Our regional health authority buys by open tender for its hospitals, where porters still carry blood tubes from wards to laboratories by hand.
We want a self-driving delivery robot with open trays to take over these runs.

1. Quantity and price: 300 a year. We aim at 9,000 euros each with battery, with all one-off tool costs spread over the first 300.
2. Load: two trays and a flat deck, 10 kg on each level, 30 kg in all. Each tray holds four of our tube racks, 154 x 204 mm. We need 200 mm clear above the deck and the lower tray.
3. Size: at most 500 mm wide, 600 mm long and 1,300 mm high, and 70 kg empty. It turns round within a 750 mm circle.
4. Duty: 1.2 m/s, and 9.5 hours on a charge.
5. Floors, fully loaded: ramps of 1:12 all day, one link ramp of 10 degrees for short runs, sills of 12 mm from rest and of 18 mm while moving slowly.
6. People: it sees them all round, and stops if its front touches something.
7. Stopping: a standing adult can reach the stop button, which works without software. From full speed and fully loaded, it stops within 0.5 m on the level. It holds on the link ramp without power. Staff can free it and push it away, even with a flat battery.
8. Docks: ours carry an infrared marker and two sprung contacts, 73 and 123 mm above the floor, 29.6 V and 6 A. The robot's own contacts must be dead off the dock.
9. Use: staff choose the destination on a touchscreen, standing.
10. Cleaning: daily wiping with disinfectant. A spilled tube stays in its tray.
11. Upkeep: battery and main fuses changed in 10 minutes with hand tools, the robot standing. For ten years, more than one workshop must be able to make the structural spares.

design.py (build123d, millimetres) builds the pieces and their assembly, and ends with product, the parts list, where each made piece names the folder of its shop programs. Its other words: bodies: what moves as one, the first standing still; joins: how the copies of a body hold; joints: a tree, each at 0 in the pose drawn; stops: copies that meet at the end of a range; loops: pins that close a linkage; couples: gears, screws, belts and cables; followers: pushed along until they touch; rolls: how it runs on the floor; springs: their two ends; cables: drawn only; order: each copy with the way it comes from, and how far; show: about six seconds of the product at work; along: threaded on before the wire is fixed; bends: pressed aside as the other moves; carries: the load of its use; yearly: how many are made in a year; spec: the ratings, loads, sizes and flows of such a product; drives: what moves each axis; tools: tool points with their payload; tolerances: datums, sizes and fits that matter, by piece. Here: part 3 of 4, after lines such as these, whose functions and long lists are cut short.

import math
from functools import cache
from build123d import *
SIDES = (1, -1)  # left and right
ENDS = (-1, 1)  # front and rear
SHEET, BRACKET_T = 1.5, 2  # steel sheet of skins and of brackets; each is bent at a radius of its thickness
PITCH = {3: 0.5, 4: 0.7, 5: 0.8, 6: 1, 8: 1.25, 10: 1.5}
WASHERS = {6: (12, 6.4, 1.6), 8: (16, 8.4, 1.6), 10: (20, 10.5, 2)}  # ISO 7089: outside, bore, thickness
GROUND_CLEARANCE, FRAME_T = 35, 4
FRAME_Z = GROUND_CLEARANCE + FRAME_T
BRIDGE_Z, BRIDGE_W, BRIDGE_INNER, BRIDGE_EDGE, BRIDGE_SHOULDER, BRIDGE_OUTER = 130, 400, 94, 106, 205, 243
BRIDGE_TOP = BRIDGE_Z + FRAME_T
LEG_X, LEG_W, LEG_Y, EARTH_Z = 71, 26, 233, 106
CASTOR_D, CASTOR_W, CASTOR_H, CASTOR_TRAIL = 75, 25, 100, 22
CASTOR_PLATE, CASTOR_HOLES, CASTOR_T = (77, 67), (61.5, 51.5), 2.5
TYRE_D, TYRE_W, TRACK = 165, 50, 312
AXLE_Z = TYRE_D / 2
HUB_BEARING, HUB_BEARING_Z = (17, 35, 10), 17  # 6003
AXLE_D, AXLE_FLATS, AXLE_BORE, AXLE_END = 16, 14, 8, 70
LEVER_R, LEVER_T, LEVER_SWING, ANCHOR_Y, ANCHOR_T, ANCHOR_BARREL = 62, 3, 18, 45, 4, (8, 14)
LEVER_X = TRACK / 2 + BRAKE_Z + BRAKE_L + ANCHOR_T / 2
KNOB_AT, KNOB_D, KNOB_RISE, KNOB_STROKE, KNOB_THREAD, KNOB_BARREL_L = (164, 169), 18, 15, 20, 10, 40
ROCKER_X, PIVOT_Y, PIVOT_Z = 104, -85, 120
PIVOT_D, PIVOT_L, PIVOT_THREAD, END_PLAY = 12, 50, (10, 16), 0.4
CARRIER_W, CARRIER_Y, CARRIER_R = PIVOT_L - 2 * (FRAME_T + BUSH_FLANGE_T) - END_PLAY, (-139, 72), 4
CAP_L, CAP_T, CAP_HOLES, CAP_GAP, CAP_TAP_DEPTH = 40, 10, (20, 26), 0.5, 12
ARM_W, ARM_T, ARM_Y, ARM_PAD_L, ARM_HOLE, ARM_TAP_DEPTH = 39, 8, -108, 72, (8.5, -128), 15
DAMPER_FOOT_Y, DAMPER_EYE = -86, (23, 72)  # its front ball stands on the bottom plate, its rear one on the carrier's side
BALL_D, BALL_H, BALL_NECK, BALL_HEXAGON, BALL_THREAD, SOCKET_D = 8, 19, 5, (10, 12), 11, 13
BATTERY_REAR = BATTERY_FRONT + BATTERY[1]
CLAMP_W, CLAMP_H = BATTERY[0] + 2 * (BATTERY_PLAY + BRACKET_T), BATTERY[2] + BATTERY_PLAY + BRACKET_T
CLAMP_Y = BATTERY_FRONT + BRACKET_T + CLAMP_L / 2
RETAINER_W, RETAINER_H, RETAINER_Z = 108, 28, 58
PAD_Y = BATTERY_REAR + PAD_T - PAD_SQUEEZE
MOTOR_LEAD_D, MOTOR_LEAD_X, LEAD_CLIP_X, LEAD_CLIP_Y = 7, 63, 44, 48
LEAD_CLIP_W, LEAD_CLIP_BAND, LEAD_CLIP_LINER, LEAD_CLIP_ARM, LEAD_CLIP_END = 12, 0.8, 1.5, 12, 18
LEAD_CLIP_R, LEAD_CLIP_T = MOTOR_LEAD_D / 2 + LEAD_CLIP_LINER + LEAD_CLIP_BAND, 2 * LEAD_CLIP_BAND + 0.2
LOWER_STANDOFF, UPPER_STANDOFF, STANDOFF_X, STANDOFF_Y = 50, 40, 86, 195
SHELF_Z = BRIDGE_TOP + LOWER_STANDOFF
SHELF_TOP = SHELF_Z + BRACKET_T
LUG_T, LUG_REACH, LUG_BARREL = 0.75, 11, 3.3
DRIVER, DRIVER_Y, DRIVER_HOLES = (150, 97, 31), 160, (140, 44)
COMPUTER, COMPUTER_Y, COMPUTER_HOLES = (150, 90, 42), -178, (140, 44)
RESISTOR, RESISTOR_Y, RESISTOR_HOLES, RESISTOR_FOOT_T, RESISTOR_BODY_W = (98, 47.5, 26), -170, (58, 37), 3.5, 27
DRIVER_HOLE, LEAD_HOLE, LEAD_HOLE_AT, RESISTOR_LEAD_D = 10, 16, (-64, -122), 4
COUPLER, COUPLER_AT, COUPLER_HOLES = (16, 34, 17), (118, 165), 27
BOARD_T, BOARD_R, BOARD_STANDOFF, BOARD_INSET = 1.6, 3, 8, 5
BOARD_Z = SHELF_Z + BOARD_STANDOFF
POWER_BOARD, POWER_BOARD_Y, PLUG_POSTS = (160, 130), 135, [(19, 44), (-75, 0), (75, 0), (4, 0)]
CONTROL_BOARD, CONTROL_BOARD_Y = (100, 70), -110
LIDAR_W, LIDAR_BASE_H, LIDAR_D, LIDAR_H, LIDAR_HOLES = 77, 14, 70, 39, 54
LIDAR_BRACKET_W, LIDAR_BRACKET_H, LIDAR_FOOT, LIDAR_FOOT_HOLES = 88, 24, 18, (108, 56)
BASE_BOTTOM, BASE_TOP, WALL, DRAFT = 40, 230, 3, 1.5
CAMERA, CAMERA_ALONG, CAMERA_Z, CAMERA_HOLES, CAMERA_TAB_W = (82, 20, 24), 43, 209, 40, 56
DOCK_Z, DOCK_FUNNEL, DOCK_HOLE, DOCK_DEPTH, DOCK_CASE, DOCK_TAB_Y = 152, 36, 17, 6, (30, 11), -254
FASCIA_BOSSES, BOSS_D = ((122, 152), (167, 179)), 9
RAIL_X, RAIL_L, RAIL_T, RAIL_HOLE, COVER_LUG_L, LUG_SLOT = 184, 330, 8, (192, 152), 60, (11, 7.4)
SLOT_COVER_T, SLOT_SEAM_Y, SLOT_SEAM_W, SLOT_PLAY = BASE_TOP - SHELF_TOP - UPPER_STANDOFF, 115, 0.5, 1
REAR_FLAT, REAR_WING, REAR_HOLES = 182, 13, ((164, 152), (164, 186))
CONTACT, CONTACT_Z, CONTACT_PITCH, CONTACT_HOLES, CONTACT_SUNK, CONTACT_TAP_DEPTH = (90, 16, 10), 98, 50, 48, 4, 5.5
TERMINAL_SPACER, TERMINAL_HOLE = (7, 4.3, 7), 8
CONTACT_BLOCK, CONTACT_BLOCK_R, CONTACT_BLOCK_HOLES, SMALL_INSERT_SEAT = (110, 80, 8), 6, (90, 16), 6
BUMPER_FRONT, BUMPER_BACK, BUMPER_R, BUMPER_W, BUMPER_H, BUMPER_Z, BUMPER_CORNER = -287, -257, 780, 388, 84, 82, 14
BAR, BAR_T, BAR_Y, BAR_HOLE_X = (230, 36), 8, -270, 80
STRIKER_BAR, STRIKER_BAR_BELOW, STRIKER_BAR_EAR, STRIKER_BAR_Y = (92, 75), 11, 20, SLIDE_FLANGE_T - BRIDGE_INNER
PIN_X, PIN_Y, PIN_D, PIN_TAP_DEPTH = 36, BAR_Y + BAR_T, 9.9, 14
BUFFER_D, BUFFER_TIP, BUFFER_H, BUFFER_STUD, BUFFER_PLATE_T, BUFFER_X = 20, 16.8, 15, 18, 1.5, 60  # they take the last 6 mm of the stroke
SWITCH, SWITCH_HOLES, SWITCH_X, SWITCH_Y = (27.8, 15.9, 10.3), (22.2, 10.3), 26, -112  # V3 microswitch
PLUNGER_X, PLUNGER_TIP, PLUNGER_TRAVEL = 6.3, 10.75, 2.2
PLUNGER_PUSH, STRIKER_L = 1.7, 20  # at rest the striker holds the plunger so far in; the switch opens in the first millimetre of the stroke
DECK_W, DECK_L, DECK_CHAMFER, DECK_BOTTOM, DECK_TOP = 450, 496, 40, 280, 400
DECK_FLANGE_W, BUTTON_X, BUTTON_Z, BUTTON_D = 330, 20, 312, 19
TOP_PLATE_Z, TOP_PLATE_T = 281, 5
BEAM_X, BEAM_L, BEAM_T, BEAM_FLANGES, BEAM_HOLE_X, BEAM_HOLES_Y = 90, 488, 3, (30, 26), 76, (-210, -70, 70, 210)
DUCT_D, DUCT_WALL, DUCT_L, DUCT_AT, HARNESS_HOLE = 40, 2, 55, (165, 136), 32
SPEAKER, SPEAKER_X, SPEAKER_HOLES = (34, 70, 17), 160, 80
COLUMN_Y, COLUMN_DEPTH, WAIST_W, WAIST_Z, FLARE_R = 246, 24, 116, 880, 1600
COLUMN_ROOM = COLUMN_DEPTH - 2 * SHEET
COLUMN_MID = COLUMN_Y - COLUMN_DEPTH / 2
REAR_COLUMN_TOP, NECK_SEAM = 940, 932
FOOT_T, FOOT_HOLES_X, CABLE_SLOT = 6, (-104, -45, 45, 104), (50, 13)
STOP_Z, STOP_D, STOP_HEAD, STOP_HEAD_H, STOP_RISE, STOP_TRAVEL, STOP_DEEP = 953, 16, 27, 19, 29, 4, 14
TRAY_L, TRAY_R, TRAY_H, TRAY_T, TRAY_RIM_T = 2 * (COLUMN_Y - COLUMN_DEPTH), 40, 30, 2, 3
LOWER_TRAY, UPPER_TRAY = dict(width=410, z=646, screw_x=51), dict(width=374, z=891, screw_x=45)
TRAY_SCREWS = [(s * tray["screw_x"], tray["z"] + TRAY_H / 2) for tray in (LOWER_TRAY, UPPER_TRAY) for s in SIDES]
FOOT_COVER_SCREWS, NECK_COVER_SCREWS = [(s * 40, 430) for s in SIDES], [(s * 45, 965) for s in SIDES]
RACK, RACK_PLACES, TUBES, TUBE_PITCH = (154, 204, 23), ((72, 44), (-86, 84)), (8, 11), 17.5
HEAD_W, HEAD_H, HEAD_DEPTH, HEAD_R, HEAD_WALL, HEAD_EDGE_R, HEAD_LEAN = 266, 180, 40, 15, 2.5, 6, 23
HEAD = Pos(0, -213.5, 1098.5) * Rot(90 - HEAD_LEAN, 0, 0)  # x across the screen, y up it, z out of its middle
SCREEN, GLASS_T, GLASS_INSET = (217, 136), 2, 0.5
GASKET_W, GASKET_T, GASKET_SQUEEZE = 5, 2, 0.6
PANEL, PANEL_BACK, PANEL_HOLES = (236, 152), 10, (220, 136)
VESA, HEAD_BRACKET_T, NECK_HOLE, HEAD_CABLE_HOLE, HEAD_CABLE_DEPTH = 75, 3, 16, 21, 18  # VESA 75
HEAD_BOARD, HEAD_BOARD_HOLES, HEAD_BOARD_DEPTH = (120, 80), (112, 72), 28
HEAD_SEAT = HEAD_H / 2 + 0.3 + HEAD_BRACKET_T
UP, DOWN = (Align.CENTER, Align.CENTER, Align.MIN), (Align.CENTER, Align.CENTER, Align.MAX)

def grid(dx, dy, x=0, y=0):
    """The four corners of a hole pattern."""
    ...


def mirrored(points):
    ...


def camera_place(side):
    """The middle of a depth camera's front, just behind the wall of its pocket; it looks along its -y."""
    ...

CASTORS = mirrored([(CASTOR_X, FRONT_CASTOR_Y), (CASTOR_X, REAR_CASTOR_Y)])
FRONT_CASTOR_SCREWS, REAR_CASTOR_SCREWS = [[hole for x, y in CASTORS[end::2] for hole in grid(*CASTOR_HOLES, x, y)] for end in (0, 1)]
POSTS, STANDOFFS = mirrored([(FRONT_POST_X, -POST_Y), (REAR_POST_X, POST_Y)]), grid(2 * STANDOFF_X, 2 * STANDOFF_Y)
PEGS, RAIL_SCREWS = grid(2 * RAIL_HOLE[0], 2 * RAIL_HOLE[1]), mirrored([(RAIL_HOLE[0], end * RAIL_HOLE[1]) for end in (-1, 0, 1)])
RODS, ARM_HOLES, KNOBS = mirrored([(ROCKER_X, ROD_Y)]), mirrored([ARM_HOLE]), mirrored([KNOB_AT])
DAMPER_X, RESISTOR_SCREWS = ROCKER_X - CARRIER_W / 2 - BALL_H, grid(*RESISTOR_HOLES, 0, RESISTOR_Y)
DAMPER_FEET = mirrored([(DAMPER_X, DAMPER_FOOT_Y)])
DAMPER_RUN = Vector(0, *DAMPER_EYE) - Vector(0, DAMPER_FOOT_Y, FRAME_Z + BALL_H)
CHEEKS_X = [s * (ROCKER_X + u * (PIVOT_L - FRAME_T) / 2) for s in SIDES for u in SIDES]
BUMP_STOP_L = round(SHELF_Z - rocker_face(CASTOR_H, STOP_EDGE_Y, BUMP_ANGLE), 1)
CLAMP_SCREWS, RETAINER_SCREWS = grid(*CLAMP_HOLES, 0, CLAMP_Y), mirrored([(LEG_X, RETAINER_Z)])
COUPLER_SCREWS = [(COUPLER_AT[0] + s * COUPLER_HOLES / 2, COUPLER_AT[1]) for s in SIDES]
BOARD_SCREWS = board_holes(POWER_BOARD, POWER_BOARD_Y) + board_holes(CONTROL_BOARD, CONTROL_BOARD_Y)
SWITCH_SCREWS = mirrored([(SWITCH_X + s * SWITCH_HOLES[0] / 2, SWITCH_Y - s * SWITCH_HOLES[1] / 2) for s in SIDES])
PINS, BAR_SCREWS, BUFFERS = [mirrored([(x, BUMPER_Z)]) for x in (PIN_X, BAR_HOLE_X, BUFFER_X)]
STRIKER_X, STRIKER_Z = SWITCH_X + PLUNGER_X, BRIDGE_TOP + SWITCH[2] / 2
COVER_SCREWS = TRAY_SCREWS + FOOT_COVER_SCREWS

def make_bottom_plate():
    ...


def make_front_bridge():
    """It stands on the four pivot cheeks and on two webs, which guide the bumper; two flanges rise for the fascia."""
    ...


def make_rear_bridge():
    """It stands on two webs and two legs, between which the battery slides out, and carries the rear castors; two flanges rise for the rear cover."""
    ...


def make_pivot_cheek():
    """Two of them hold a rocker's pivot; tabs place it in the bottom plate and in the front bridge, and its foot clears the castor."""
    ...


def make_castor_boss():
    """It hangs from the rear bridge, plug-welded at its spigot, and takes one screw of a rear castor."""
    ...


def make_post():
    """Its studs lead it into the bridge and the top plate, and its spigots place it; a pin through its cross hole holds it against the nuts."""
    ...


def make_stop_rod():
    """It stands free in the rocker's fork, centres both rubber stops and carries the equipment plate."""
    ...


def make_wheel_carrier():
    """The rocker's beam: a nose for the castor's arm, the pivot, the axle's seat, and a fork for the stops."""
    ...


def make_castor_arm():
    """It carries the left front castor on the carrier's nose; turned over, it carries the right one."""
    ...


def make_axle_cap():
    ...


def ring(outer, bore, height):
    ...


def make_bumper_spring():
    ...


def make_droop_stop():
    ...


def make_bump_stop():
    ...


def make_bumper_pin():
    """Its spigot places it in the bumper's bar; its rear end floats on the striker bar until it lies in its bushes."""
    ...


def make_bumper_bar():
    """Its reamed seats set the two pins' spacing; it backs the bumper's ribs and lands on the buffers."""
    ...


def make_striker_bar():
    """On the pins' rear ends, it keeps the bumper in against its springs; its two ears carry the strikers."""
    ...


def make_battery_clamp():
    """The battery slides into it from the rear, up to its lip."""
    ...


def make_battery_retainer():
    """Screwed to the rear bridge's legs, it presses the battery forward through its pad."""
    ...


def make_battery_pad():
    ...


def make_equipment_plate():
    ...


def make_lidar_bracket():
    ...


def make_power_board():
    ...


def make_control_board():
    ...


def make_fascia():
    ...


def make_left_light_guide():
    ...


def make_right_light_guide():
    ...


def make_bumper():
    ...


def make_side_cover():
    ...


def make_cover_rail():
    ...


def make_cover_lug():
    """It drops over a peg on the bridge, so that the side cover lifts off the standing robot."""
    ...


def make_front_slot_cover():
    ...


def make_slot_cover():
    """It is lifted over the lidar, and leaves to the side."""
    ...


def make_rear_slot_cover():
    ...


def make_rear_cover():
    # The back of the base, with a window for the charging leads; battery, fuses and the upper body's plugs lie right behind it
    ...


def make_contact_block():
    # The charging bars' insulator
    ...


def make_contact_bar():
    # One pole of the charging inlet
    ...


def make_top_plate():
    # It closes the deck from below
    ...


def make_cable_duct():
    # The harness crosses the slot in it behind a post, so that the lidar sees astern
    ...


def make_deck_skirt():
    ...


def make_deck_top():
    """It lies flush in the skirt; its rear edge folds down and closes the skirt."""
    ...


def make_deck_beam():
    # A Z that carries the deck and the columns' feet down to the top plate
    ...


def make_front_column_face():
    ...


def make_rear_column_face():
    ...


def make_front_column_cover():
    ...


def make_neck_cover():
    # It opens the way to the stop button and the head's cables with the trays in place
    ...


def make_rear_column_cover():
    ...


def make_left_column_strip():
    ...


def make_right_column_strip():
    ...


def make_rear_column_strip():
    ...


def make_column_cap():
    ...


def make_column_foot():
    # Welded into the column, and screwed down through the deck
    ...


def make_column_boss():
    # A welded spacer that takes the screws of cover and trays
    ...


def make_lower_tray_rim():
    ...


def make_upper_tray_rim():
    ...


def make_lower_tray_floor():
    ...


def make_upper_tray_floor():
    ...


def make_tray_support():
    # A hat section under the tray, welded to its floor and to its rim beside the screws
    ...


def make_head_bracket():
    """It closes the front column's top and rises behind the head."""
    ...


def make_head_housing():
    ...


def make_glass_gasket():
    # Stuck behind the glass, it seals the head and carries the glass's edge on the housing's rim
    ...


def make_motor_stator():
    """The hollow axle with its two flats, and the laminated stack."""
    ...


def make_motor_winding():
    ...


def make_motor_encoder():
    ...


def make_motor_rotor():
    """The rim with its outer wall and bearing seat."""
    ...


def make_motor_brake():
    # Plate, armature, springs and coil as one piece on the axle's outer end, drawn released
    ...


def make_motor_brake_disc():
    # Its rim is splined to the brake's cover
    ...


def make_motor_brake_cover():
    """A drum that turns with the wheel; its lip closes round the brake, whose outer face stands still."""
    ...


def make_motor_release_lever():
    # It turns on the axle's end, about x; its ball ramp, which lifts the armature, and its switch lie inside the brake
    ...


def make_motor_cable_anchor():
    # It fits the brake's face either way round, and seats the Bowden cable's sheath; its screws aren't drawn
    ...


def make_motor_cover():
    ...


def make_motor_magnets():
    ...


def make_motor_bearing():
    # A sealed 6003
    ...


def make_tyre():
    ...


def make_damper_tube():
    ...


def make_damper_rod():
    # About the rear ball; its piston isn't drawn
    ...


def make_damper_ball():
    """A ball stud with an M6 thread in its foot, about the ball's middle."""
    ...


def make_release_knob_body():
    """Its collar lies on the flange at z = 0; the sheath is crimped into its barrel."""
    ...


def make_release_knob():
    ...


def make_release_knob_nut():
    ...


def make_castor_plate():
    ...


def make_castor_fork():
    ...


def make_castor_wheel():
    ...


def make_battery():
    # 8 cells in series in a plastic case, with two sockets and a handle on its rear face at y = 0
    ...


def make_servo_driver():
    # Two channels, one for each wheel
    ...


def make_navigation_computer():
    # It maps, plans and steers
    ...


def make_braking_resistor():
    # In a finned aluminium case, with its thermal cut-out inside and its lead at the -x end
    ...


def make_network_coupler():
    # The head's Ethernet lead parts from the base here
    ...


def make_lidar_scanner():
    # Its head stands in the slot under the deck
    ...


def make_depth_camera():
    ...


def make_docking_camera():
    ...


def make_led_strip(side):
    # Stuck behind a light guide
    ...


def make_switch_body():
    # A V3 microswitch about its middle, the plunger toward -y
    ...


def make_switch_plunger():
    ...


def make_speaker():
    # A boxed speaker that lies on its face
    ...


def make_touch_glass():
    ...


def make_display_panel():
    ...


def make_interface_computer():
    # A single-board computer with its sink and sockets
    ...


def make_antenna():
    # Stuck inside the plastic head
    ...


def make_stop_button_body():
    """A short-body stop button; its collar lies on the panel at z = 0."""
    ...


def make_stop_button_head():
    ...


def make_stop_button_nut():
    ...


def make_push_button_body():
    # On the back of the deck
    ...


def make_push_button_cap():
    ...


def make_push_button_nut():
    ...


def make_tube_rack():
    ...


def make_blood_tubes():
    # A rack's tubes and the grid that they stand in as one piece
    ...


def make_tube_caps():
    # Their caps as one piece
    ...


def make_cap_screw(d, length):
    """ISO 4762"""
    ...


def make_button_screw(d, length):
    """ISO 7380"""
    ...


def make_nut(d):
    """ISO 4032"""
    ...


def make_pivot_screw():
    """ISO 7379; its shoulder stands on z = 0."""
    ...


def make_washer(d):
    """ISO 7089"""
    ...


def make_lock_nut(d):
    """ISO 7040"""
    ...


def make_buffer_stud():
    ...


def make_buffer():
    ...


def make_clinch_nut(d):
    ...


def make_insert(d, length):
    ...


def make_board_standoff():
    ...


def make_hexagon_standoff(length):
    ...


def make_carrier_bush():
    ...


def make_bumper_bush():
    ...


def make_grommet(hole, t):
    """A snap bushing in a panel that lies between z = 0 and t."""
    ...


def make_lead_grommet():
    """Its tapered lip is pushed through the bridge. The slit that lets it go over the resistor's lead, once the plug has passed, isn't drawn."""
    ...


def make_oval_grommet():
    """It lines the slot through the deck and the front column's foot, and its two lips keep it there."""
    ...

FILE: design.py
def make_ring_terminal(d):
    """Its wire leaves along +x."""
    with BuildPart() as lug:
        with BuildSketch():
            Circle({4: 8, 6: 11}[d] / 2)
            Rectangle(7, 2.8, align=(Align.MIN, Align.CENTER))
            Circle((d + 0.3) / 2, mode=Mode.SUBTRACT)
        extrude(amount=LUG_T)
        with BuildSketch(Plane.YZ.offset(LUG_REACH)), Locations((0, LUG_BARREL / 2 + 0.05)):
            Circle(LUG_BARREL / 2)
            Circle(LUG_BARREL / 2 - LUG_T, mode=Mode.SUBTRACT)
        extrude(amount=-4.8)
    return lug.part


def make_terminal_spacer():
    return ring(*TERMINAL_SPACER)


def make_lead_clip():
    """A P-clip's band on z = 0; the lead runs along y, and the stud lies toward +x."""
    t = LEAD_CLIP_BAND
    loop, bend, upper = LEAD_CLIP_R - t / 2, 1.5 + t / 2, LEAD_CLIP_T - t / 2
    fall = math.degrees(math.asin((LEAD_CLIP_R - upper - bend) / (loop + bend)))
    knee = (loop + bend) * math.cos(math.radians(fall))
    with BuildPart() as band:
        with BuildLine(Plane.XZ) as path:
            Line((LEAD_CLIP_END, t / 2), (0, t / 2))
            CenterArc((0, LEAD_CLIP_R), loop, -90, -270 - fall)
            CenterArc((knee, upper + bend), bend, 180 - fall, 90 + fall)
            Line((knee, upper), (LEAD_CLIP_END, upper))
        with BuildSketch(Plane((LEAD_CLIP_END, 0, t / 2), (0, 1, 0), (-1, 0, 0))):
            Rectangle(LEAD_CLIP_W, t)
        sweep(path=path.line)
        with Locations((LEAD_CLIP_ARM, 0)):
            Cylinder(5.3 / 2, 10, mode=Mode.SUBTRACT)
        fillet(band.edges().filter_by(Axis.Z).group_by(Axis.X)[-1], 0.4 * LEAD_CLIP_W)
    return band.part


def make_lead_clip_liner():
    """A rubber channel that grips the band's edges."""
    t = LEAD_CLIP_BAND
    with BuildPart() as liner:
        with BuildSketch(Plane.YZ) as channel:
            with Locations((0, LEAD_CLIP_LINER / 2)):
                Rectangle(LEAD_CLIP_W + 2.4, 2 * t + LEAD_CLIP_LINER)
            with Locations((0, t / 2)):
                Rectangle(LEAD_CLIP_W + 0.1, t + 0.1, mode=Mode.SUBTRACT)
            with Locations((0, -0.5)):
                Rectangle(LEAD_CLIP_W - 4, 1.2, mode=Mode.SUBTRACT)
        extrude(amount=4.36)
        revolve(channel.sketch, axis=Axis((0, 0, LEAD_CLIP_R), (0, 1, 0)), revolution_arc=278)
        split(bisect_by=Plane.XY)
    return liner.part


def make_clinch_stud():
    """M5 x 10; its head lies flush in the sheet at z = 0."""
    with BuildPart() as stud:
        Cylinder(5 / 2, 10, align=UP)
    return stud.part


# ---------------------------------------------------------------- assembly

FACE_UP, FACE_DOWN, FACE_FRONT, FACE_REAR = Rot(0, 0, 0), Rot(180, 0, 0), Rot(90, 0, 0), Rot(-90, 0, 0)
HALF_TURNS = (Rot(0, 0, 0), Rot(0, 0, 180))  # front and rear, or left and right
FRONT_COLUMN, REAR_COLUMN = COLUMNS = [turn * Pos(0, -COLUMN_Y, 0) for turn in HALF_TURNS]
HUBS = [Pos(s * TRACK / 2, 0, AXLE_Z) * Rot(0, s * 90, 0) for s in SIDES]
CARRIERS = [Pos(s * ROCKER_X, 0, AXLE_Z) for s in SIDES]
ARMS = [Pos(s * ROCKER_X, 0, CASTOR_H + ARM_T / 2) * Rot(0, 90 - s * 90, 0) for s in SIDES]
PIVOTS = [Pos(s * ROCKER_X, PIVOT_Y, PIVOT_Z) * Rot(0, s * 90, 0) for s in SIDES]  # z points outward
AXLE_ENDS = [Pos(s * LEVER_X, 0, AXLE_Z) for s in SIDES]
LEVERS = [end * Rot(LEVER_SWING / 2, 0, 0) for end in AXLE_ENDS]
KNOB_SEATS = [Pos(x, BRIDGE_OUTER, z) * FACE_REAR for x, z in KNOBS]
FRONT_BALLS = [Pos(x, y, FRAME_Z + BALL_H) for x, y in DAMPER_FEET]
REAR_BALLS = [Location(Plane((s * DAMPER_X, *DAMPER_EYE), DAMPER_RUN, (-s, 0, 0))) for s in SIDES]
DAMPER_TUBES = [ball * Rot(0, 0, 90) * Rot(0, -DAMPER_RUN.get_angle(Vector(0, 1, 0)), 0) for ball in FRONT_BALLS]
SWITCHES = [Pos(s * SWITCH_X, SWITCH_Y, STRIKER_Z) * HALF_TURNS[1] * Rot(0, 90 - s * 90, 0) for s in SIDES]
STOP = Pos(0, -COLUMN_Y, STOP_Z) * FACE_FRONT
BUTTONS = [Pos(s * BUTTON_X, DECK_L / 2, BUTTON_Z) * FACE_REAR for s in SIDES]
DOCK_CAMERA = Pos(0, DOCK_TAB_Y, DOCK_Z) * FACE_FRONT
REAR_Y, LIDAR_Z, BEAM_Z = BRIDGE_OUTER + SHEET, SHELF_TOP + LIDAR_BRACKET_H, TOP_PLATE_Z + TOP_PLATE_T
RAIL_TOP = BASE_TOP - SLOT_COVER_T
COVER_LUGS = [Pos(0, 0, BRIDGE_TOP + RAIL_T / 2) * Rot(0, 0, 180 * (x < 0)) * Rot(180 * (x * y < 0), 0, 0) * Pos(0, 0, -RAIL_T / 2) for x, y in PEGS]
STRIKERS, STRIKER_TIP = mirrored([(STRIKER_X, STRIKER_Z)]), SWITCH_Y + PLUNGER_TIP - PLUNGER_PUSH
LEAD_CLIPS = [Location(Plane((s * LEAD_CLIP_X, LEAD_CLIP_Y, FRAME_Z + CLAMP_H), (-s, 0, 0), (0, 0, 1))) for s in SIDES]
COLUMN_SCREWS = [(x, end * COLUMN_MID) for end in ENDS for x in FOOT_HOLES_X]
DECK_EARTH = COLUMN_SCREWS[-2]  # the powder is masked round it
EARTH_LUGS = [Location(Plane((LEG_X, LEG_Y, EARTH_Z), (0, 0, 1), (0, 1, 0))), Location(Plane((*DECK_EARTH, DECK_TOP - SHEET), (0, -1, 0), (0, 0, -1)))]
CONTACT_Y, CONTACTS = REAR_Y + CONTACT_BLOCK[2] - CONTACT_SUNK, [(0, CONTACT_Z + s * CONTACT_PITCH / 2) for s in SIDES]
CHARGE_LUGS = [Location(Plane((x, CONTACT_Y - TERMINAL_SPACER[2], z), way, (0, -1, 0))) for (x, z), way in zip(CONTACTS, ((0, 0, 1), (1, 0, 0)))]
BEAM_SCREWS = [(s * BEAM_HOLE_X, y) for s in SIDES for y in BEAM_HOLES_Y]
RACKS = [Pos(x, y, UPPER_TRAY["z"] + TRAY_T) for x, y in RACK_PLACES]


def lying(piece, places, z, turn=FACE_UP, on=Pos()):
    """Copies at these x and y, on the level z."""
    return [on * Pos(x, y, z) * turn * piece for x, y in places]


def standing(piece, places, y, turn, on=Pos()):
    """Copies at these x and z, in the upright plane y."""
    return [on * Pos(x, y, z) * turn * piece for x, z in places]


def each(places, piece):
    return [place * piece for place in places]


if __name__ == "__main__":
    m3, m4, m5, m6 = make_button_screw(3, 6), make_button_screw(4, 10), make_button_screw(5, 12), make_button_screw(6, 12)
    short_m4, short_m5, lug = make_button_screw(4, 8), make_button_screw(5, 10), make_ring_terminal(4)
    m3_insert, m4_insert, m8_washer, m8_nut = make_insert(3, 5), make_insert(4, 8), make_washer(8), make_lock_nut(8)
    bumper_bush, boss = make_bumper_bush(), make_column_boss()
    cover_y, strip = COLUMN_DEPTH - SHEET, Pos(0, SHEET, 0)
    assembly = Compound(children=[
        Pos(0, 0, GROUND_CLEARANCE) * make_bottom_plate(),  # Bottom plate-1
        Pos() * make_front_bridge(),  # Front bridge-1
        Pos() * make_rear_bridge(),  # Rear bridge-1
        *lying(make_pivot_cheek(), [(x, 0) for x in CHEEKS_X], 0),  # Pivot cheek
        *lying(make_castor_boss(), REAR_CASTOR_SCREWS, BRIDGE_Z),  # Castor boss
        *lying(make_castor_plate(), CASTORS, CASTOR_H),  # Castor plate
        *lying(make_castor_fork(), CASTORS, CASTOR_H),  # Castor fork
        *lying(make_castor_wheel(), CASTORS, CASTOR_H),  # Castor wheel
        *lying(m6, FRONT_CASTOR_SCREWS + REAR_CASTOR_SCREWS, CASTOR_H - CASTOR_T, FACE_DOWN),  # Castor screw
        *lying(make_stop_rod(), RODS, FRAME_Z),  # Stop rod
        *lying(m6, RODS, GROUND_CLEARANCE, FACE_DOWN),  # Rod screw
        *lying(make_droop_stop(), RODS, FRAME_Z),  # Droop stop
        *lying(make_bump_stop(), RODS, SHELF_Z - BUMP_STOP_L),  # Bump stop
        *each(CARRIERS, make_wheel_carrier()),  # Wheel carrier
        *each([pivot * turn * Pos(0, 0, CARRIER_W / 2) for pivot in PIVOTS for turn in (FACE_UP, FACE_DOWN)], make_carrier_bush()),  # Carrier bush
        *each([pivot * Pos(0, 0, -PIVOT_L / 2) for pivot in PIVOTS], make_pivot_screw()),  # Pivot screw
        *each([pivot * FACE_DOWN * Pos(0, 0, PIVOT_L / 2) for pivot in PIVOTS], make_washer(10)),  # Pivot washer
        *each([pivot * FACE_DOWN * Pos(0, 0, PIVOT_L / 2 + WASHERS[10][2]) for pivot in PIVOTS], make_lock_nut(10)),  # Pivot nut
        *each(ARMS, make_castor_arm()),  # Castor arm
        *lying(make_cap_screw(8, 20), mirrored([(ROCKER_X + x, y) for x, y in ARM_HOLES]), CASTOR_H + ARM_T),  # Castor arm screw
        *each(DAMPER_TUBES, make_damper_tube()),  # Damper tube
        *each(REAR_BALLS, make_damper_rod()),  # Damper rod
        *each(FRONT_BALLS + REAR_BALLS, make_damper_ball()),  # Damper ball
        *lying(m6, DAMPER_FEET, GROUND_CLEARANCE, FACE_DOWN),  # Damper foot screw
        *each([ball * FACE_DOWN * Pos(0, 0, BALL_H + CARRIER_W) for ball in REAR_BALLS], make_cap_screw(6, 45)),  # Damper screw
        *lying(make_axle_cap(), mirrored([(ROCKER_X, 0)]), AXLE_Z + AXLE_FLATS / 2),  # Axle cap
        *lying(make_cap_screw(5, 20), mirrored(grid(*CAP_HOLES, ROCKER_X)), AXLE_Z + AXLE_FLATS / 2 + CAP_T),  # Axle cap screw
        *each(HUBS, make_motor_stator()),  # Hub motor stator
        *each(HUBS, make_motor_winding()),  # Hub motor winding
        *each(HUBS, make_motor_encoder()),  # Hub motor encoder
        *each([hub * Pos(0, 0, s * HUB_BEARING_Z) for hub in HUBS for s in SIDES], make_motor_bearing()),  # Hub motor bearing
        *each(HUBS, make_motor_magnets()),  # Hub motor magnets
        *each(HUBS, make_motor_rotor()),  # Hub motor rotor
        *each(HUBS, make_motor_cover()),  # Hub motor cover
        *each(HUBS, make_motor_brake()),  # Hub motor brake
        *each(HUBS, make_motor_brake_disc()),  # Hub motor brake disc
        *each(HUBS, make_motor_brake_cover()),  # Hub motor brake cover
        *each(LEVERS, make_motor_release_lever()),  # Hub motor release lever

        *each(AXLE_ENDS, make_motor_cable_anchor()),  # Hub motor cable anchor
        *each(HUBS, make_tyre()),  # Tyre
        *each(KNOB_SEATS, make_release_knob_body()),  # Brake knob body
        *each(KNOB_SEATS, make_release_knob()),  # Brake knob
        *each(KNOB_SEATS, make_release_knob_nut()),  # Brake knob nut
        Pos(0, RESISTOR_Y, FRAME_Z) * make_braking_resistor(),  # Braking resistor-1
        *lying(short_m4, RESISTOR_SCREWS, FRAME_Z + RESISTOR_FOOT_T),  # Resistor screw
        Pos(*LEAD_HOLE_AT, BRIDGE_Z) * make_lead_grommet(),  # Bridge grommet-1
        Pos(0, BATTERY_REAR, FRAME_Z) * make_battery(),  # Battery-1
        Pos(0, CLAMP_Y, FRAME_Z) * make_battery_clamp(),  # Battery clamp-1
        *lying(make_clinch_nut(5), CLAMP_SCREWS, FRAME_Z + BRACKET_T),  # Battery clamp nut
        *lying(short_m5, CLAMP_SCREWS, GROUND_CLEARANCE, FACE_DOWN),  # Battery clamp screw
        Pos(0, LEG_Y + BRACKET_T, RETAINER_Z) * FACE_FRONT * make_battery_retainer(),  # Battery retainer-1
        Pos(0, PAD_Y, RETAINER_Z) * FACE_FRONT * make_battery_pad(),  # Battery pad-1
        *standing(m5, RETAINER_SCREWS, LEG_Y + BRACKET_T, FACE_REAR),  # Battery retainer screw
        *each([place * Pos(LEAD_CLIP_ARM, 0, -BRACKET_T) for place in LEAD_CLIPS], make_clinch_stud()),  # Lead clip stud
        *each(LEAD_CLIPS, make_lead_clip()),  # Lead clip
        *each(LEAD_CLIPS, make_lead_clip_liner()),  # Lead clip liner
        *each([place * Pos(LEAD_CLIP_ARM, 0, LEAD_CLIP_T) for place in LEAD_CLIPS], make_nut(5)),  # Lead clip nut
        Pos(0, DRIVER_Y, BRIDGE_TOP) * make_servo_driver(),  # Servo driver-1
        Pos(0, COMPUTER_Y, BRIDGE_TOP) * make_navigation_computer(),  # Navigation computer-1
        *lying(short_m4, grid(*DRIVER_HOLES, 0, DRIVER_Y) + grid(*COMPUTER_HOLES, 0, COMPUTER_Y), BRIDGE_TOP + BRACKET_T),  # Case screw, thread lock
        Pos(*COUPLER_AT, BRIDGE_TOP) * make_network_coupler(),  # Network coupler-1
        *lying(m3, COUPLER_SCREWS, BRIDGE_TOP + BRACKET_T),  # Coupler screw
        *each(SWITCHES, make_switch_body()),  # Bumper switch
        *each([switch * Pos(0, PLUNGER_PUSH) for switch in SWITCHES], make_switch_plunger()),  # Bumper switch plunger
        *lying(make_cap_screw(3, 16), SWITCH_SCREWS, BRIDGE_TOP + SWITCH[2]),  # Switch screw
        *lying(make_hexagon_standoff(LOWER_STANDOFF), STANDOFFS, BRIDGE_TOP),  # Lower standoff
        Pos(0, 0, SHELF_Z) * make_equipment_plate(),  # Equipment plate-1
        *lying(m6, RODS, SHELF_TOP),  # Equipment plate screw
        *lying(make_hexagon_standoff(UPPER_STANDOFF), STANDOFFS, SHELF_TOP),  # Upper standoff
        *lying(make_board_standoff(), BOARD_SCREWS, SHELF_Z),  # Board standoff
        Pos(0, POWER_BOARD_Y, BOARD_Z) * make_power_board(),  # Power board-1
        Pos(0, CONTROL_BOARD_Y, BOARD_Z) * make_control_board(),  # Control board-1
        *lying(m3, BOARD_SCREWS, BOARD_Z + BOARD_T),  # Board screw
        *lying(make_clinch_nut(4), grid(*LIDAR_FOOT_HOLES), SHELF_Z, FACE_DOWN),  # Lidar bracket nut
        Pos(0, 0, SHELF_TOP) * make_lidar_bracket(),  # Lidar bracket-1
        *lying(short_m4, grid(*LIDAR_FOOT_HOLES), SHELF_TOP + BRACKET_T),  # Lidar bracket screw
        Pos(0, 0, LIDAR_Z) * make_lidar_scanner(),  # Lidar scanner-1
        *lying(m3, grid(LIDAR_HOLES, LIDAR_HOLES), LIDAR_Z - BRACKET_T, FACE_DOWN),  # Lidar screw
        *each([camera_place(s) for s in SIDES], make_depth_camera()),  # Depth camera
        *each([camera_place(s) * Pos(u * CAMERA_HOLES / 2, CAMERA[1] + BRACKET_T) * FACE_REAR for s in SIDES for u in SIDES], m3),  # Camera screw
        DOCK_CAMERA * make_docking_camera(),  # Docking camera-1
        *lying(m3, mirrored([(DOCK_CASE[0] / 2 - 5, 0)]), -BRACKET_T, FACE_DOWN, DOCK_CAMERA),  # Camera screw
        Pos() * make_fascia(),  # Fascia-1
        *standing(m4_insert, mirrored(FASCIA_BOSSES), -BRIDGE_OUTER, FACE_REAR),  # Fascia insert
        *standing(m4, mirrored(FASCIA_BOSSES), FRAME_T - BRIDGE_OUTER, FACE_REAR),  # Fascia screw
        Pos() * make_left_light_guide(),  # Left light guide-1
        Pos() * make_right_light_guide(),  # Right light guide-1
        Pos() * make_led_strip(1),  # Left LED strip-1
        Pos() * make_led_strip(-1),  # Right LED strip-1
        Pos() * make_bumper(),  # Bumper-1
        *standing(m4_insert, BAR_SCREWS, BAR_Y, FACE_REAR),  # Bumper insert
        Pos(0, PIN_Y, BUMPER_Z) * FACE_FRONT * make_bumper_bar(),  # Bumper bar-1
        *standing(make_button_screw(4, 16), BAR_SCREWS, PIN_Y, FACE_REAR),  # Bumper screw
        *standing(make_buffer(), BUFFERS, -BRIDGE_OUTER, FACE_REAR),  # Bumper buffer
        *standing(make_buffer_stud(), BUFFERS, -BRIDGE_OUTER, FACE_REAR),  # Bumper buffer stud
        Pos(0, STRIKER_BAR_Y + FRAME_T, BUMPER_Z) * FACE_FRONT * make_striker_bar(),  # Striker bar-1
        *standing(make_button_screw(4, STRIKER_L), STRIKERS, STRIKER_TIP + STRIKER_L, FACE_REAR),  # Striker
        *standing(make_nut(4), STRIKERS, STRIKER_BAR_Y + FRAME_T, FACE_REAR),  # Striker nut
        *standing(make_washer(6), PINS, BAR_Y, FACE_FRONT),  # Pin washer
        *standing(make_lock_nut(6), PINS, BAR_Y - WASHERS[6][2], FACE_FRONT),  # Pin nut
        *standing(make_button_screw(6, 16), PINS, STRIKER_BAR_Y + FRAME_T, FACE_REAR),  # Pin screw
        *standing(make_bumper_pin(), PINS, PIN_Y, FACE_REAR),  # Bumper pin
        *standing(make_bumper_spring(), PINS, PIN_Y, FACE_REAR),  # Bumper spring
        *standing(bumper_bush, PINS, -BRIDGE_OUTER, FACE_FRONT),  # Bumper bush
        *standing(bumper_bush, PINS, -BRIDGE_INNER, FACE_REAR),  # Bumper bush
        *each(HALF_TURNS, make_side_cover()),  # Side cover
        *each([turn * Pos(0, 0, RAIL_TOP - RAIL_T) for turn in HALF_TURNS], make_cover_rail()),  # Cover rail
        *each(COVER_LUGS, make_cover_lug()),  # Cover lug
        *lying(m4_insert, RAIL_SCREWS, RAIL_TOP),  # Rail insert
        *lying(make_cap_screw(4, 6), PEGS, BRIDGE_TOP),  # Side cover peg
        Pos(0, 0, RAIL_TOP) * make_front_slot_cover(),  # Front slot cover-1
        Pos(0, 0, RAIL_TOP) * make_slot_cover(),  # Slot cover-1
        Pos(0, 0, RAIL_TOP) * make_rear_slot_cover(),  # Rear slot cover-1
        *lying(m4, RAIL_SCREWS + STANDOFFS, BASE_TOP),  # Slot cover screw
        Pos() * make_rear_cover(),  # Rear cover-1
        *standing(short_m4, mirrored(REAR_HOLES), REAR_Y, FACE_REAR),  # Rear cover screw
        Pos(0, REAR_Y, CONTACT_Z) * FACE_REAR * make_contact_block(),  # Contact block-1
        *standing(m3_insert, grid(*CONTACT_BLOCK_HOLES, 0, CONTACT_Z), REAR_Y, FACE_FRONT),  # Contact block insert
        *standing(m3, grid(*CONTACT_BLOCK_HOLES, 0, CONTACT_Z), BRIDGE_OUTER, FACE_FRONT),  # Contact block screw
        *standing(make_contact_bar(), CONTACTS, CONTACT_Y, FACE_REAR),  # Charging contact
        *standing(short_m4, grid(CONTACT_HOLES, CONTACT_PITCH, 0, CONTACT_Z), REAR_Y, FACE_FRONT),  # Contact screw, thread lock
        *standing(make_terminal_spacer(), CONTACTS, CONTACT_Y, FACE_FRONT),  # Terminal spacer
        *each(CHARGE_LUGS + EARTH_LUGS[:1], lug),  # Ring terminal
        *each([place * Pos(0, 0, LUG_T) for place in CHARGE_LUGS], make_button_screw(4, 12)),  # Terminal screw
        EARTH_LUGS[0] * Pos(0, 0, LUG_T) * short_m4,  # Earth screw-1
        EARTH_LUGS[1] * make_ring_terminal(6),  # Deck ring terminal-1
        *lying(make_post(), POSTS, BRIDGE_TOP),  # Post
        *lying(m8_washer, POSTS, BEAM_Z),  # Post washer
        *lying(m8_washer, POSTS, BRIDGE_Z, FACE_DOWN),  # Post washer
        *lying(m8_nut, POSTS, BEAM_Z + WASHERS[8][2]),  # Post nut
        *lying(m8_nut, POSTS, BRIDGE_Z - WASHERS[8][2], FACE_DOWN),  # Post nut
        Pos(0, 0, TOP_PLATE_Z) * make_top_plate(),  # Top plate-1
        Pos(*DUCT_AT, TOP_PLATE_Z - DUCT_L) * make_cable_duct(),  # Cable duct-1
        Pos(*DUCT_AT, TOP_PLATE_Z) * make_grommet(HARNESS_HOLE, TOP_PLATE_T),  # Duct grommet-1
        *lying(make_speaker(), mirrored([(SPEAKER_X, 0)]), BEAM_Z),  # Speaker
        *lying(m3, grid(2 * SPEAKER_X, SPEAKER_HOLES), BEAM_Z + BRACKET_T),  # Speaker screw
        Pos(0, 0, DECK_BOTTOM) * make_deck_skirt(),  # Deck skirt-1
        Pos(0, 0, DECK_TOP) * make_deck_top(),  # Deck top-1
        *each([turn * Pos(BEAM_X, 0, BEAM_Z) for turn in HALF_TURNS], make_deck_beam()),  # Deck beam
        *lying(make_clinch_nut(5), BEAM_SCREWS, BEAM_Z + BEAM_T),  # Deck beam nut
        *lying(m5, BEAM_SCREWS, TOP_PLATE_Z, FACE_DOWN),  # Top plate screw
        BUTTONS[0] * make_push_button_body(),  # Power button-1
        BUTTONS[0] * make_push_button_cap(),  # Power button cap-1
        BUTTONS[0] * make_push_button_nut(),  # Power button nut-1
        BUTTONS[1] * make_push_button_body(),  # Release button-1
        BUTTONS[1] * make_push_button_cap(),  # Release button cap-1
        BUTTONS[1] * make_push_button_nut(),  # Release button nut-1
        FRONT_COLUMN * make_front_column_face(),  # Front column face-1
        FRONT_COLUMN * strip * make_left_column_strip(),  # Left column strip-1
        FRONT_COLUMN * strip * make_right_column_strip(),  # Right column strip-1
        FRONT_COLUMN * Pos(0, cover_y, 0) * make_front_column_cover(),  # Front column cover-1
        FRONT_COLUMN * Pos(0, cover_y, 0) * make_neck_cover(),  # Neck cover-1
        REAR_COLUMN * make_rear_column_face(),  # Rear column face-1
        *each([Pos(0, COLUMN_MID, 0) * turn * Pos(0, -COLUMN_ROOM / 2, 0) for turn in HALF_TURNS], make_rear_column_strip()),  # Rear column strip
        REAR_COLUMN * Pos(0, cover_y, 0) * make_rear_column_cover(),  # Rear column cover-1
        Pos(0, COLUMN_MID, REAR_COLUMN_TOP - SHEET) * make_column_cap(),  # Column cap-1
        *lying(make_column_foot(), [(0, end * COLUMN_MID) for end in ENDS], DECK_TOP),  # Column foot
        Pos(0, -COLUMN_MID, DECK_TOP - SHEET) * make_oval_grommet(),  # Deck grommet-1
        *standing(boss, COVER_SCREWS + NECK_COVER_SCREWS, SHEET, FACE_REAR, FRONT_COLUMN),  # Column boss
        *standing(boss, COVER_SCREWS, SHEET, FACE_REAR, REAR_COLUMN),  # Column boss
        *[Pos(x, y, DECK_TOP - SHEET - BEAM_T * (abs(x) > BEAM_X) - LUG_T * ((x, y) == DECK_EARTH)) * FACE_DOWN * m6 for x, y in COLUMN_SCREWS],  # Column screw
        *standing(m5, FOOT_COVER_SCREWS + NECK_COVER_SCREWS, COLUMN_DEPTH, FACE_REAR, FRONT_COLUMN),  # Column cover screw
        *standing(m5, FOOT_COVER_SCREWS, COLUMN_DEPTH, FACE_REAR, REAR_COLUMN),  # Column cover screw
        STOP * make_stop_button_body(),  # Emergency stop button-1
        STOP * make_stop_button_head(),  # Emergency stop button head-1
        STOP * make_stop_button_nut(),  # Emergency stop button nut-1
        Pos(0, 0, LOWER_TRAY["z"]) * make_lower_tray_rim(),  # Lower tray rim-1
        Pos(0, 0, LOWER_TRAY["z"]) * make_lower_tray_floor(),  # Lower tray floor-1
        Pos(0, 0, UPPER_TRAY["z"]) * make_upper_tray_rim(),  # Upper tray rim-1
        Pos(0, 0, UPPER_TRAY["z"]) * make_upper_tray_floor(),  # Upper tray floor-1
        *each([Pos(0, 0, tray["z"]) * FACE_DOWN for tray in (LOWER_TRAY, UPPER_TRAY)], make_tray_support()),  # Tray support
        *[screw for column in COLUMNS for screw in standing(m5, TRAY_SCREWS, COLUMN_DEPTH + TRAY_RIM_T, FACE_REAR, column)],  # Tray screw
        HEAD * make_head_bracket(),  # Head bracket-1
        HEAD * Pos(0, -HEAD_SEAT, -HEAD_CABLE_DEPTH) * FACE_REAR * make_grommet(NECK_HOLE, HEAD_BRACKET_T),  # Neck grommet-1
        HEAD * make_head_housing(),  # Head housing-1
        *lying(m4_insert, grid(VESA, VESA), -HEAD_DEPTH, FACE_DOWN, HEAD),  # Head insert
        *lying(m4, grid(VESA, VESA), -HEAD_DEPTH - HEAD_BRACKET_T, FACE_DOWN, HEAD),  # Head screw
        *lying(m3_insert, grid(*HEAD_BOARD_HOLES), -HEAD_BOARD_DEPTH, on=HEAD),  # Interface computer insert
        HEAD * Pos(0, 0, -HEAD_BOARD_DEPTH) * make_interface_computer(),  # Interface computer-1
        *lying(m3, grid(*HEAD_BOARD_HOLES), BOARD_T - HEAD_BOARD_DEPTH, on=HEAD),  # Interface computer screw
        HEAD * Pos(0, 68, HEAD_WALL - HEAD_DEPTH) * make_antenna(),  # Antenna-1
        HEAD * make_touch_glass(),  # Touch glass-1
        HEAD * Pos(0, 0, -GLASS_T - GASKET_T) * make_glass_gasket(),  # Glass gasket-1
        HEAD * make_display_panel(),  # Display panel-1
        *lying(m3, grid(*PANEL_HOLES), -PANEL_BACK - HEAD_WALL, FACE_DOWN, HEAD),  # Display screw
        *each(RACKS, make_tube_rack()),  # Tube rack
        *each(RACKS, make_blood_tubes()),  # Blood tubes
        *each(RACKS, make_tube_caps()),  # Tube caps
    ])


# ---------------------------------------------------------------- product

WHITE, BLACK = "white paint", "black paint"
STEEL, THIN_STEEL, ALUMINIUM = "mild steel S235", "steel DC01", "aluminium 5052-H32"
MOTOR = "hub motor 6.5 inch, outer rotor, direct drive, 24 V 200 W, 5 N m rated, 15 N m peak, with 1024-line encoder, Hall sensors and spring-applied brake 10 N m, 24 V 20 W, with release lever and lever switch"
DAMPER = "adjustable hydraulic damper 15.6 x 25 stroke, both ways, 20 to 800 N, with two 8 mm ball joints for M6"
KNOB = "twist-lock pull knob, 20 mm stroke, M10 x 1, with 5 mm Bowden cable"
CASTOR = "swivel castor, top plate 77 x 67 for M6, 75 x 25 polyurethane, trail 22, 75 kg"
MICROSWITCH = "V3 microswitch with pin plunger, changeover, 5 A"
BUFFER = "rubber foot with stud 20 x 15, M6 x 18, 17 kg"
P_CLIP = "P-clip 7 mm, band 12 wide, rubber-lined steel, M5"
STOP_BUTTON = "short-body emergency stop button 16 mm, 27 mm head, twist release, 2 NC, 3 A"
POWER_BUTTON, RELEASE_BUTTON = "stainless push button M19, latching, 5 A", "stainless push button M19, momentary, 5 A"
DISPLAY, SPECIMENS = "10.1 inch touch display 1280 x 800 with bonded cover glass, 12 V 5 W", "rack of 88 blood tubes 13 x 75"
X, Y, Z = (1, 0, 0), (0, 1, 0), (0, 0, 1)
ABOVE, BELOW, FRONT, REAR = (0, 0, 1), (0, 0, -1), (0, -1, 0), (0, 1, 0)
SCREEN_OUT, SCREEN_UP = Plane(HEAD).z_dir, Plane(HEAD).y_dir
SIDE_NAMES, CASTOR_NAMES = ("left", "right"), ("front left", "rear left", "front right", "rear right")


def made(name, material, finish, **more):
    return {name: {"folder": name.lower().replace(" ", "_"), "material": material, "finish": finish, **more}}


def unit(bought, material, finish, grams, *threads, **more):
    return {"bought": bought, "material": material, "finish": finish, "grams": grams, **({"threads": list(threads)} if threads else {}), **more}


def thread(d, start, end, male=False, pitch=None):
    return {"male": male, "d": d, "pitch": pitch or PITCH[d], "from": start, "to": end}


def standard(size, *names, **more):
    return {name: {"bought": size, **more} for name in names}


def standoff(length, grams):
    name = f"male-female hexagon standoff M4 x {length} + 8, 7 across flats, steel"
    return unit(name, "zinc steel", "zinc steel", grams, thread(4, (0, 0, 0), (0, 0, -8), True), thread(4, (0, 0, length), (0, 0, length - 10)))


def push_button(name, bought):
    return {
        name: unit(bought, "stainless steel 304", "stainless steel", 21.6, thread(BUTTON_D, (0, 0, 0), (0, 0, -16), True, 1)),
        f"{name} cap": unit(bought, "stainless steel 304", "stainless steel", 3.6),
        f"{name} nut": unit(bought, "nickel brass", "nickel", 4.2, thread(BUTTON_D, (0, 0, -SHEET), (0, 0, -SHEET - 3), pitch=1)),
    }


def copies(piece, *numbers):
    return [f"{piece}-{n}" for n in numbers]


def all_of(piece, count, first=1):
    return copies(piece, *range(first, first + count))


def put(names, way=None, travel=30, **more):
    return {"put": [names] if isinstance(names, str) else names, **({"from": way, "travel": travel} if way else {}), **more}


def group(name, *steps):
    return {"group": name, "steps": list(steps)}


def joined(names, to, how):
    return [[name, to, how] for name in names]


def pair(k):
    """The numbers of the two copies on side k: 1 is left, 2 is right."""
    return 2 * k - 1, 2 * k


def motor_fixed(k):
    return [f"Hub motor {part}-{k}" for part in ("stator", "winding", "encoder", "brake", "cable anchor")]


def motor_turning(k):
    return [f"Hub motor {part}-{k}" for part in ("rotor", "magnets", "cover", "brake disc", "brake cover")] + copies("Hub motor bearing", *pair(k)) + [f"Tyre-{k}"]


pieces = {
    **made("Bottom plate", STEEL, BLACK), **made("Front bridge", STEEL, BLACK), **made("Rear bridge", STEEL, BLACK),
    **made("Pivot cheek", STEEL, BLACK), **made("Castor boss", STEEL, BLACK), **made("Stop rod", "free-cutting steel 11SMnPb30", "blackened steel"),
    **made("Wheel carrier", "aluminium 6061-T6", "aluminium"), **made("Axle cap", STEEL, "zinc steel"), **made("Castor arm", STEEL, "zinc steel"),
    **made("Bumper spring", "stainless steel 304", "stainless steel"),
    **made("Droop stop", "rubber NBR", "black rubber"), **made("Bump stop", "rubber NBR", "black rubber"),
    **made("Battery clamp", THIN_STEEL, "zinc steel"), **made("Battery pad", "foam", "dark grey foam"), **made("Battery retainer", THIN_STEEL, "zinc steel"),
    **made("Equipment plate", THIN_STEEL, "zinc steel"), **made("Lidar bracket", THIN_STEEL, "zinc steel"),
    **made("Power board", "FR4", "green"), **made("Control board", "FR4", "green"),
    **made("Fascia", "ABS", "#1b1b1e plastic"), **made("Bumper", "ABS", "#1b1b1e plastic"),
    **made("Left light guide", "resin", "#35e0f2 plastic"), **made("Right light guide", "resin", "#35e0f2 plastic"),
    **made("Bumper pin", "stainless steel 303", "stainless steel"), **made("Bumper bar", STEEL, "zinc steel"), **made("Striker bar", STEEL, "zinc steel"),
    **made("Side cover", "ABS", "white plastic"), **made("Cover rail", "ABS", "black plastic"), **made("Cover lug", "ABS", "black plastic"),
    **made("Front slot cover", "ABS", "black plastic"), **made("Slot cover", "ABS", "black plastic"), **made("Rear slot cover", "ABS", "black plastic"),
    **made("Rear cover", THIN_STEEL, BLACK), **made("Contact block", "acetal (POM)", "black plastic"), **made("Charging contact", "brass C360", "nickel"),
    **made("Post", "free-cutting steel 11SMnPb30", "blackened steel"),
    **made("Top plate", ALUMINIUM, BLACK), **made("Cable duct", "aluminium 6063-T6", BLACK),
    **made("Deck skirt", THIN_STEEL, WHITE), **made("Deck top", THIN_STEEL, WHITE), **made("Deck beam", THIN_STEEL, WHITE),
    **made("Front column face", THIN_STEEL, WHITE), **made("Front column cover", THIN_STEEL, WHITE), **made("Neck cover", THIN_STEEL, WHITE),
    **made("Left column strip", THIN_STEEL, WHITE), **made("Right column strip", THIN_STEEL, WHITE),
    **made("Rear column face", THIN_STEEL, WHITE), **made("Rear column cover", THIN_STEEL, WHITE), **made("Rear column strip", THIN_STEEL, WHITE),
    **made("Column cap", THIN_STEEL, WHITE), **made("Column foot", STEEL, WHITE), **made("Column boss", STEEL, WHITE),
    **made("Lower tray rim", ALUMINIUM, WHITE), **made("Lower tray floor", ALUMINIUM, WHITE),
    **made("Upper tray rim", ALUMINIUM, WHITE), **made("Upper tray floor", ALUMINIUM, WHITE), **made("Tray support", ALUMINIUM, WHITE),
    **made("Head bracket", THIN_STEEL, WHITE), **made("Head housing", "ABS", "white plastic"), **made("Glass gasket", "foam", "black foam"),
    "Hub motor stator": unit(MOTOR, "steel", "steel", 1030), "Hub motor winding": unit(MOTOR, "copper", "copper", 420),
    "Hub motor encoder": unit(MOTOR, "FR4", "green", 10), "Hub motor bearing": unit(MOTOR, "bearing steel 100Cr6", "steel", 39),
    "Hub motor magnets": unit(MOTOR, "neodymium", "nickel", 230), "Hub motor rotor": unit(MOTOR, "steel", BLACK, 950),
    "Hub motor cover": unit(MOTOR, "aluminium A380", BLACK, 150), "Tyre": unit(MOTOR, "rubber", "black rubber", 520),
    "Hub motor brake": unit(MOTOR, "steel", "blackened steel", 790), "Hub motor brake disc": unit(MOTOR, "phenolic laminate", "brown plastic", 25),
    "Hub motor brake cover": unit(MOTOR, "aluminium A380", BLACK, 35),
    "Hub motor release lever": unit(MOTOR, "zinc steel", "zinc steel", 28), "Hub motor cable anchor": unit(MOTOR, "zinc steel", "zinc steel", 22),
    "Brake knob body": unit(KNOB, "nickel brass", "nickel", 14, thread(KNOB_THREAD, (0, 0, 0), (0, 0, -12), True, 1)), "Brake knob": unit(KNOB, "stainless steel 304", "stainless steel", 20),
    "Brake knob nut": unit(KNOB, "nickel brass", "nickel", 3, thread(KNOB_THREAD, (0, 0, -FRAME_T), (0, 0, -FRAME_T - 4), pitch=1)),
    "Damper tube": unit(DAMPER, "steel", BLACK, 62), "Damper rod": unit(DAMPER, "steel", "chrome", 22),
    "Damper ball": unit(DAMPER, "zinc steel", "zinc steel", 8, thread(6, (0, 0, -BALL_H), (0, 0, BALL_THREAD - BALL_H))),
    "Braking resistor": unit("aluminium-cased braking resistor 4.7 ohm 150 W, with 120 C thermal cut-out in series and two-core lead", "aluminium", "aluminium", 180),
    "Castor plate": unit(CASTOR, "zinc steel", "zinc steel", 153), "Castor fork": unit(CASTOR, "zinc steel", "zinc steel", 194),
    "Castor wheel": unit(CASTOR, "polyurethane", "dark grey", 87),
    "Battery": unit("cased LiFePO4 battery 25.6 V 20 Ah, 30 A, with XT60 socket, 40 A fuse, thermistor, and protection board with charge gauge on CAN", "plastic", "dark grey plastic", 4800),
    "Servo driver": unit("dual hub servo driver 24 V, 2 x 15 A, 30 A peak, CAN in and out", "aluminium", "dark grey paint", 430),
    "Navigation computer": unit("fanless navigation computer 12 V 15 W", "aluminium", "aluminium", 650),
    "Network coupler": unit("RJ45 coupler with mounting ears", "ABS", "grey plastic", 9),
    "Interface computer": unit("single-board computer with Wi-Fi, 4G and audio amplifier, 12 V 6 W", "FR4", "green", 95),
    "Lidar scanner": unit("360 degree lidar scanner, 30 m, 5 V 2 W", "plastic", "black plastic", 190, *[thread(3, (x, y, 0), (x, y, 6)) for x, y in grid(LIDAR_HOLES, LIDAR_HOLES)]),
    "Depth camera": unit("depth camera 0.4 to 2 m, USB, 5 V 2 W", "aluminium", "#060608 plastic", 55, *[thread(3, (s * CAMERA_HOLES / 2, CAMERA[1], 0), (s * CAMERA_HOLES / 2, CAMERA[1] - 6, 0)) for s in SIDES]),
    "Docking camera": unit("infrared docking camera, USB, 5 V 1 W", "aluminium", "#060608 plastic", 20, *[thread(3, (x, 0, 0), (x, 0, 6)) for x, _ in mirrored([(DOCK_CASE[0] / 2 - 5, 0)])]),
    "Left LED strip": unit("flexible LED strip, cyan, 5 V 1 W", "polyimide", "white plastic", 3), "Right LED strip": unit("flexible LED strip, cyan, 5 V 1 W", "polyimide", "white plastic", 3),
    "Bumper switch": unit(MICROSWITCH, "pbt", "black plastic", 6.1), "Bumper switch plunger": unit(MICROSWITCH, "pbt", "red plastic", 0.1),
    "Speaker": unit("boxed loudspeaker 70 x 34, 8 ohm, 3 W", "ABS", "black plastic", 35),
    "Antenna": unit("self-adhesive antenna for Wi-Fi and 4G", "FR4", "black plastic", 2),
    "Touch glass": unit(DISPLAY, "glass", "#0c0c0e plastic", 90),
    "Display panel": unit(DISPLAY, "steel", "#343c5e plastic", 480, *[thread(3, (x, y, -PANEL_BACK), (x, y, 5 - PANEL_BACK)) for x, y in grid(*PANEL_HOLES)]),
    "Emergency stop button": unit(STOP_BUTTON, "pa6", "black plastic", 7, thread(STOP_D, (0, 0, 0), (0, 0, 4 - STOP_DEEP), True, 1)),
    "Emergency stop button head": unit(STOP_BUTTON, "pa6", "#8e1626 plastic", 6),
    "Emergency stop button nut": unit(STOP_BUTTON, "pa6", "grey plastic", 1.5, thread(STOP_D, (0, 0, -SHEET), (0, 0, -SHEET - 4), pitch=1)),
    **push_button("Power button", POWER_BUTTON), **push_button("Release button", RELEASE_BUTTON),
    "Tube rack": unit(SPECIMENS, "PP", "white plastic", 80, prop=True), "Blood tubes": unit(SPECIMENS, "PET", "#cfcac6 plastic", 620, prop=True),
    "Tube caps": unit(SPECIMENS, "PE", "#7353b8 plastic", 150, prop=True),
    "Carrier bush": unit("flanged sintered bush 12 x 18 x 20, flange 24 x 3", "sintered bronze SINT-A50, oil-soaked", "bronze", 22.6),
    "Bumper bush": unit("flanged polymer bush 10 x 12 x 5, flange 18", "acetal (POM)", "grey plastic", 0.5),
    "Pivot screw": unit("shoulder screw 12 x 50, M10, ISO 7379, 12.9", "alloy steel 12.9", "blackened steel", 68, thread(PIVOT_THREAD[0], (0, 0, -3), (0, 0, -PIVOT_THREAD[1]), True)),
    "Bumper buffer": unit(BUFFER, "rubber", "black rubber", 4.32), "Bumper buffer stud": unit(BUFFER, "zinc steel", "zinc steel", 6.35, thread(6, (0, 0, 0), (0, 0, BUFFER_STUD), True)),
    "Lower standoff": standoff(LOWER_STANDOFF, 16), "Upper standoff": standoff(UPPER_STANDOFF, 13),

    "Duct grommet": unit("nylon snap bushing for a 32 mm hole in a 5 mm panel", "PA6", "black plastic", 1.6, flexible=True),
    "Neck grommet": unit("open nylon snap bushing for a 16 mm hole in a 3 mm panel", "PA6", "black plastic", 0.5, flexible=True),
    "Bridge grommet": unit("slit rubber grommet for a 16 mm hole in a 4 mm panel, 4 mm lead", "rubber EPDM", "black rubber", 2, flexible=True),
    "Deck grommet": unit("oval rubber grommet for a 50 x 13 slot in a 7.5 mm panel", "rubber EPDM", "black rubber", 2.5, flexible=True),
    "Lead clip": unit(P_CLIP, "zinc steel", "zinc steel", 4.7), "Lead clip liner": unit(P_CLIP, "rubber", "black rubber", 0.8, flexible=True),
    "Ring terminal": unit("bare crimp ring terminal M4, 0.5-1.5 mm2", "copper, tinned", "tin", 0.6),
    "Deck ring terminal": unit("bare crimp ring terminal M6, 0.5-1.5 mm2", "copper, tinned", "tin", 0.8),
    "Terminal spacer": unit("brass spacer 7 x 4.3 x 7", "brass", "nickel", 1.4),
    # Every screw has a nylon locking patch, which unlike liquid thread lock doesn't craze ABS; the patches aren't drawn
    **standard("ISO7380 M3x6", "Board screw", "Lidar screw", "Camera screw", "Contact block screw", "Speaker screw", "Interface computer screw", "Display screw", "Coupler screw"),
    **standard("ISO7380 M4x8", "Case screw, thread lock", "Contact screw, thread lock", "Lidar bracket screw", "Rear cover screw", "Earth screw", "Resistor screw"),
    **standard("ISO7380 M4x10", "Fascia screw", "Head screw"), **standard("ISO7380 M4x10", "Slot cover screw", finish="blackened steel"),
    **standard("ISO7380 M4x12", "Terminal screw"), **standard("ISO7380 M4x16", "Bumper screw"), **standard(f"ISO7380 M4x{STRIKER_L}", "Striker"),
    **standard("ISO7380 M5x10", "Battery clamp screw"), **standard("ISO7380 M5x12", "Battery retainer screw", "Top plate screw"),
    **standard("ISO7380 M5x12", "Column cover screw", "Tray screw", finish="stainless steel"),
    **standard("ISO7380 M6x12", "Castor screw", "Rod screw", "Equipment plate screw", "Column screw", "Damper foot screw"), **standard("ISO7380 M6x16", "Pin screw"),
    **standard("ISO4762 M3x16", "Switch screw"), **standard("ISO4762 M5x20", "Axle cap screw"), **standard("ISO4762 M8x20", "Castor arm screw"),
    **standard("ISO4762 M4x6", "Side cover peg"), **standard("ISO4762 M6x45", "Damper screw"),
    **standard("ISO7040 M6", "Pin nut"), **standard("ISO7089 M6", "Pin washer"), **standard("ISO7040 M8", "Post nut"), **standard("ISO7089 M8", "Post washer"),
    **standard("ISO4032 M4", "Striker nut"), **standard("ISO4032 M5", "Lead clip nut"), **standard("ISO7040 M10", "Pivot nut"),
    **standard("ISO7089 M10", "Pivot washer"), **standard("STANDOFF M3x8", "Board standoff"), **standard("STUD M5x10", "Lead clip stud"),
    **standard("CLINCH M4", "Lidar bracket nut"), **standard("CLINCH M5", "Battery clamp nut", "Deck beam nut"),
    **standard("INSERT M3x5", "Contact block insert", "Interface computer insert"),
    **standard("INSERT M4x8", "Fascia insert", "Bumper insert", "Rail insert", "Head insert"),
}

bodies = {"frame": ["Bottom plate-1"], "bumper": ["Bumper-1", "Bumper bar-1", "Striker bar-1"]}
bodies["bumper"] += [copy for piece in ("Bumper insert", "Bumper screw", "Bumper pin", "Pin washer", "Pin nut", "Pin screw", "Striker", "Striker nut") for copy in all_of(piece, 2)]
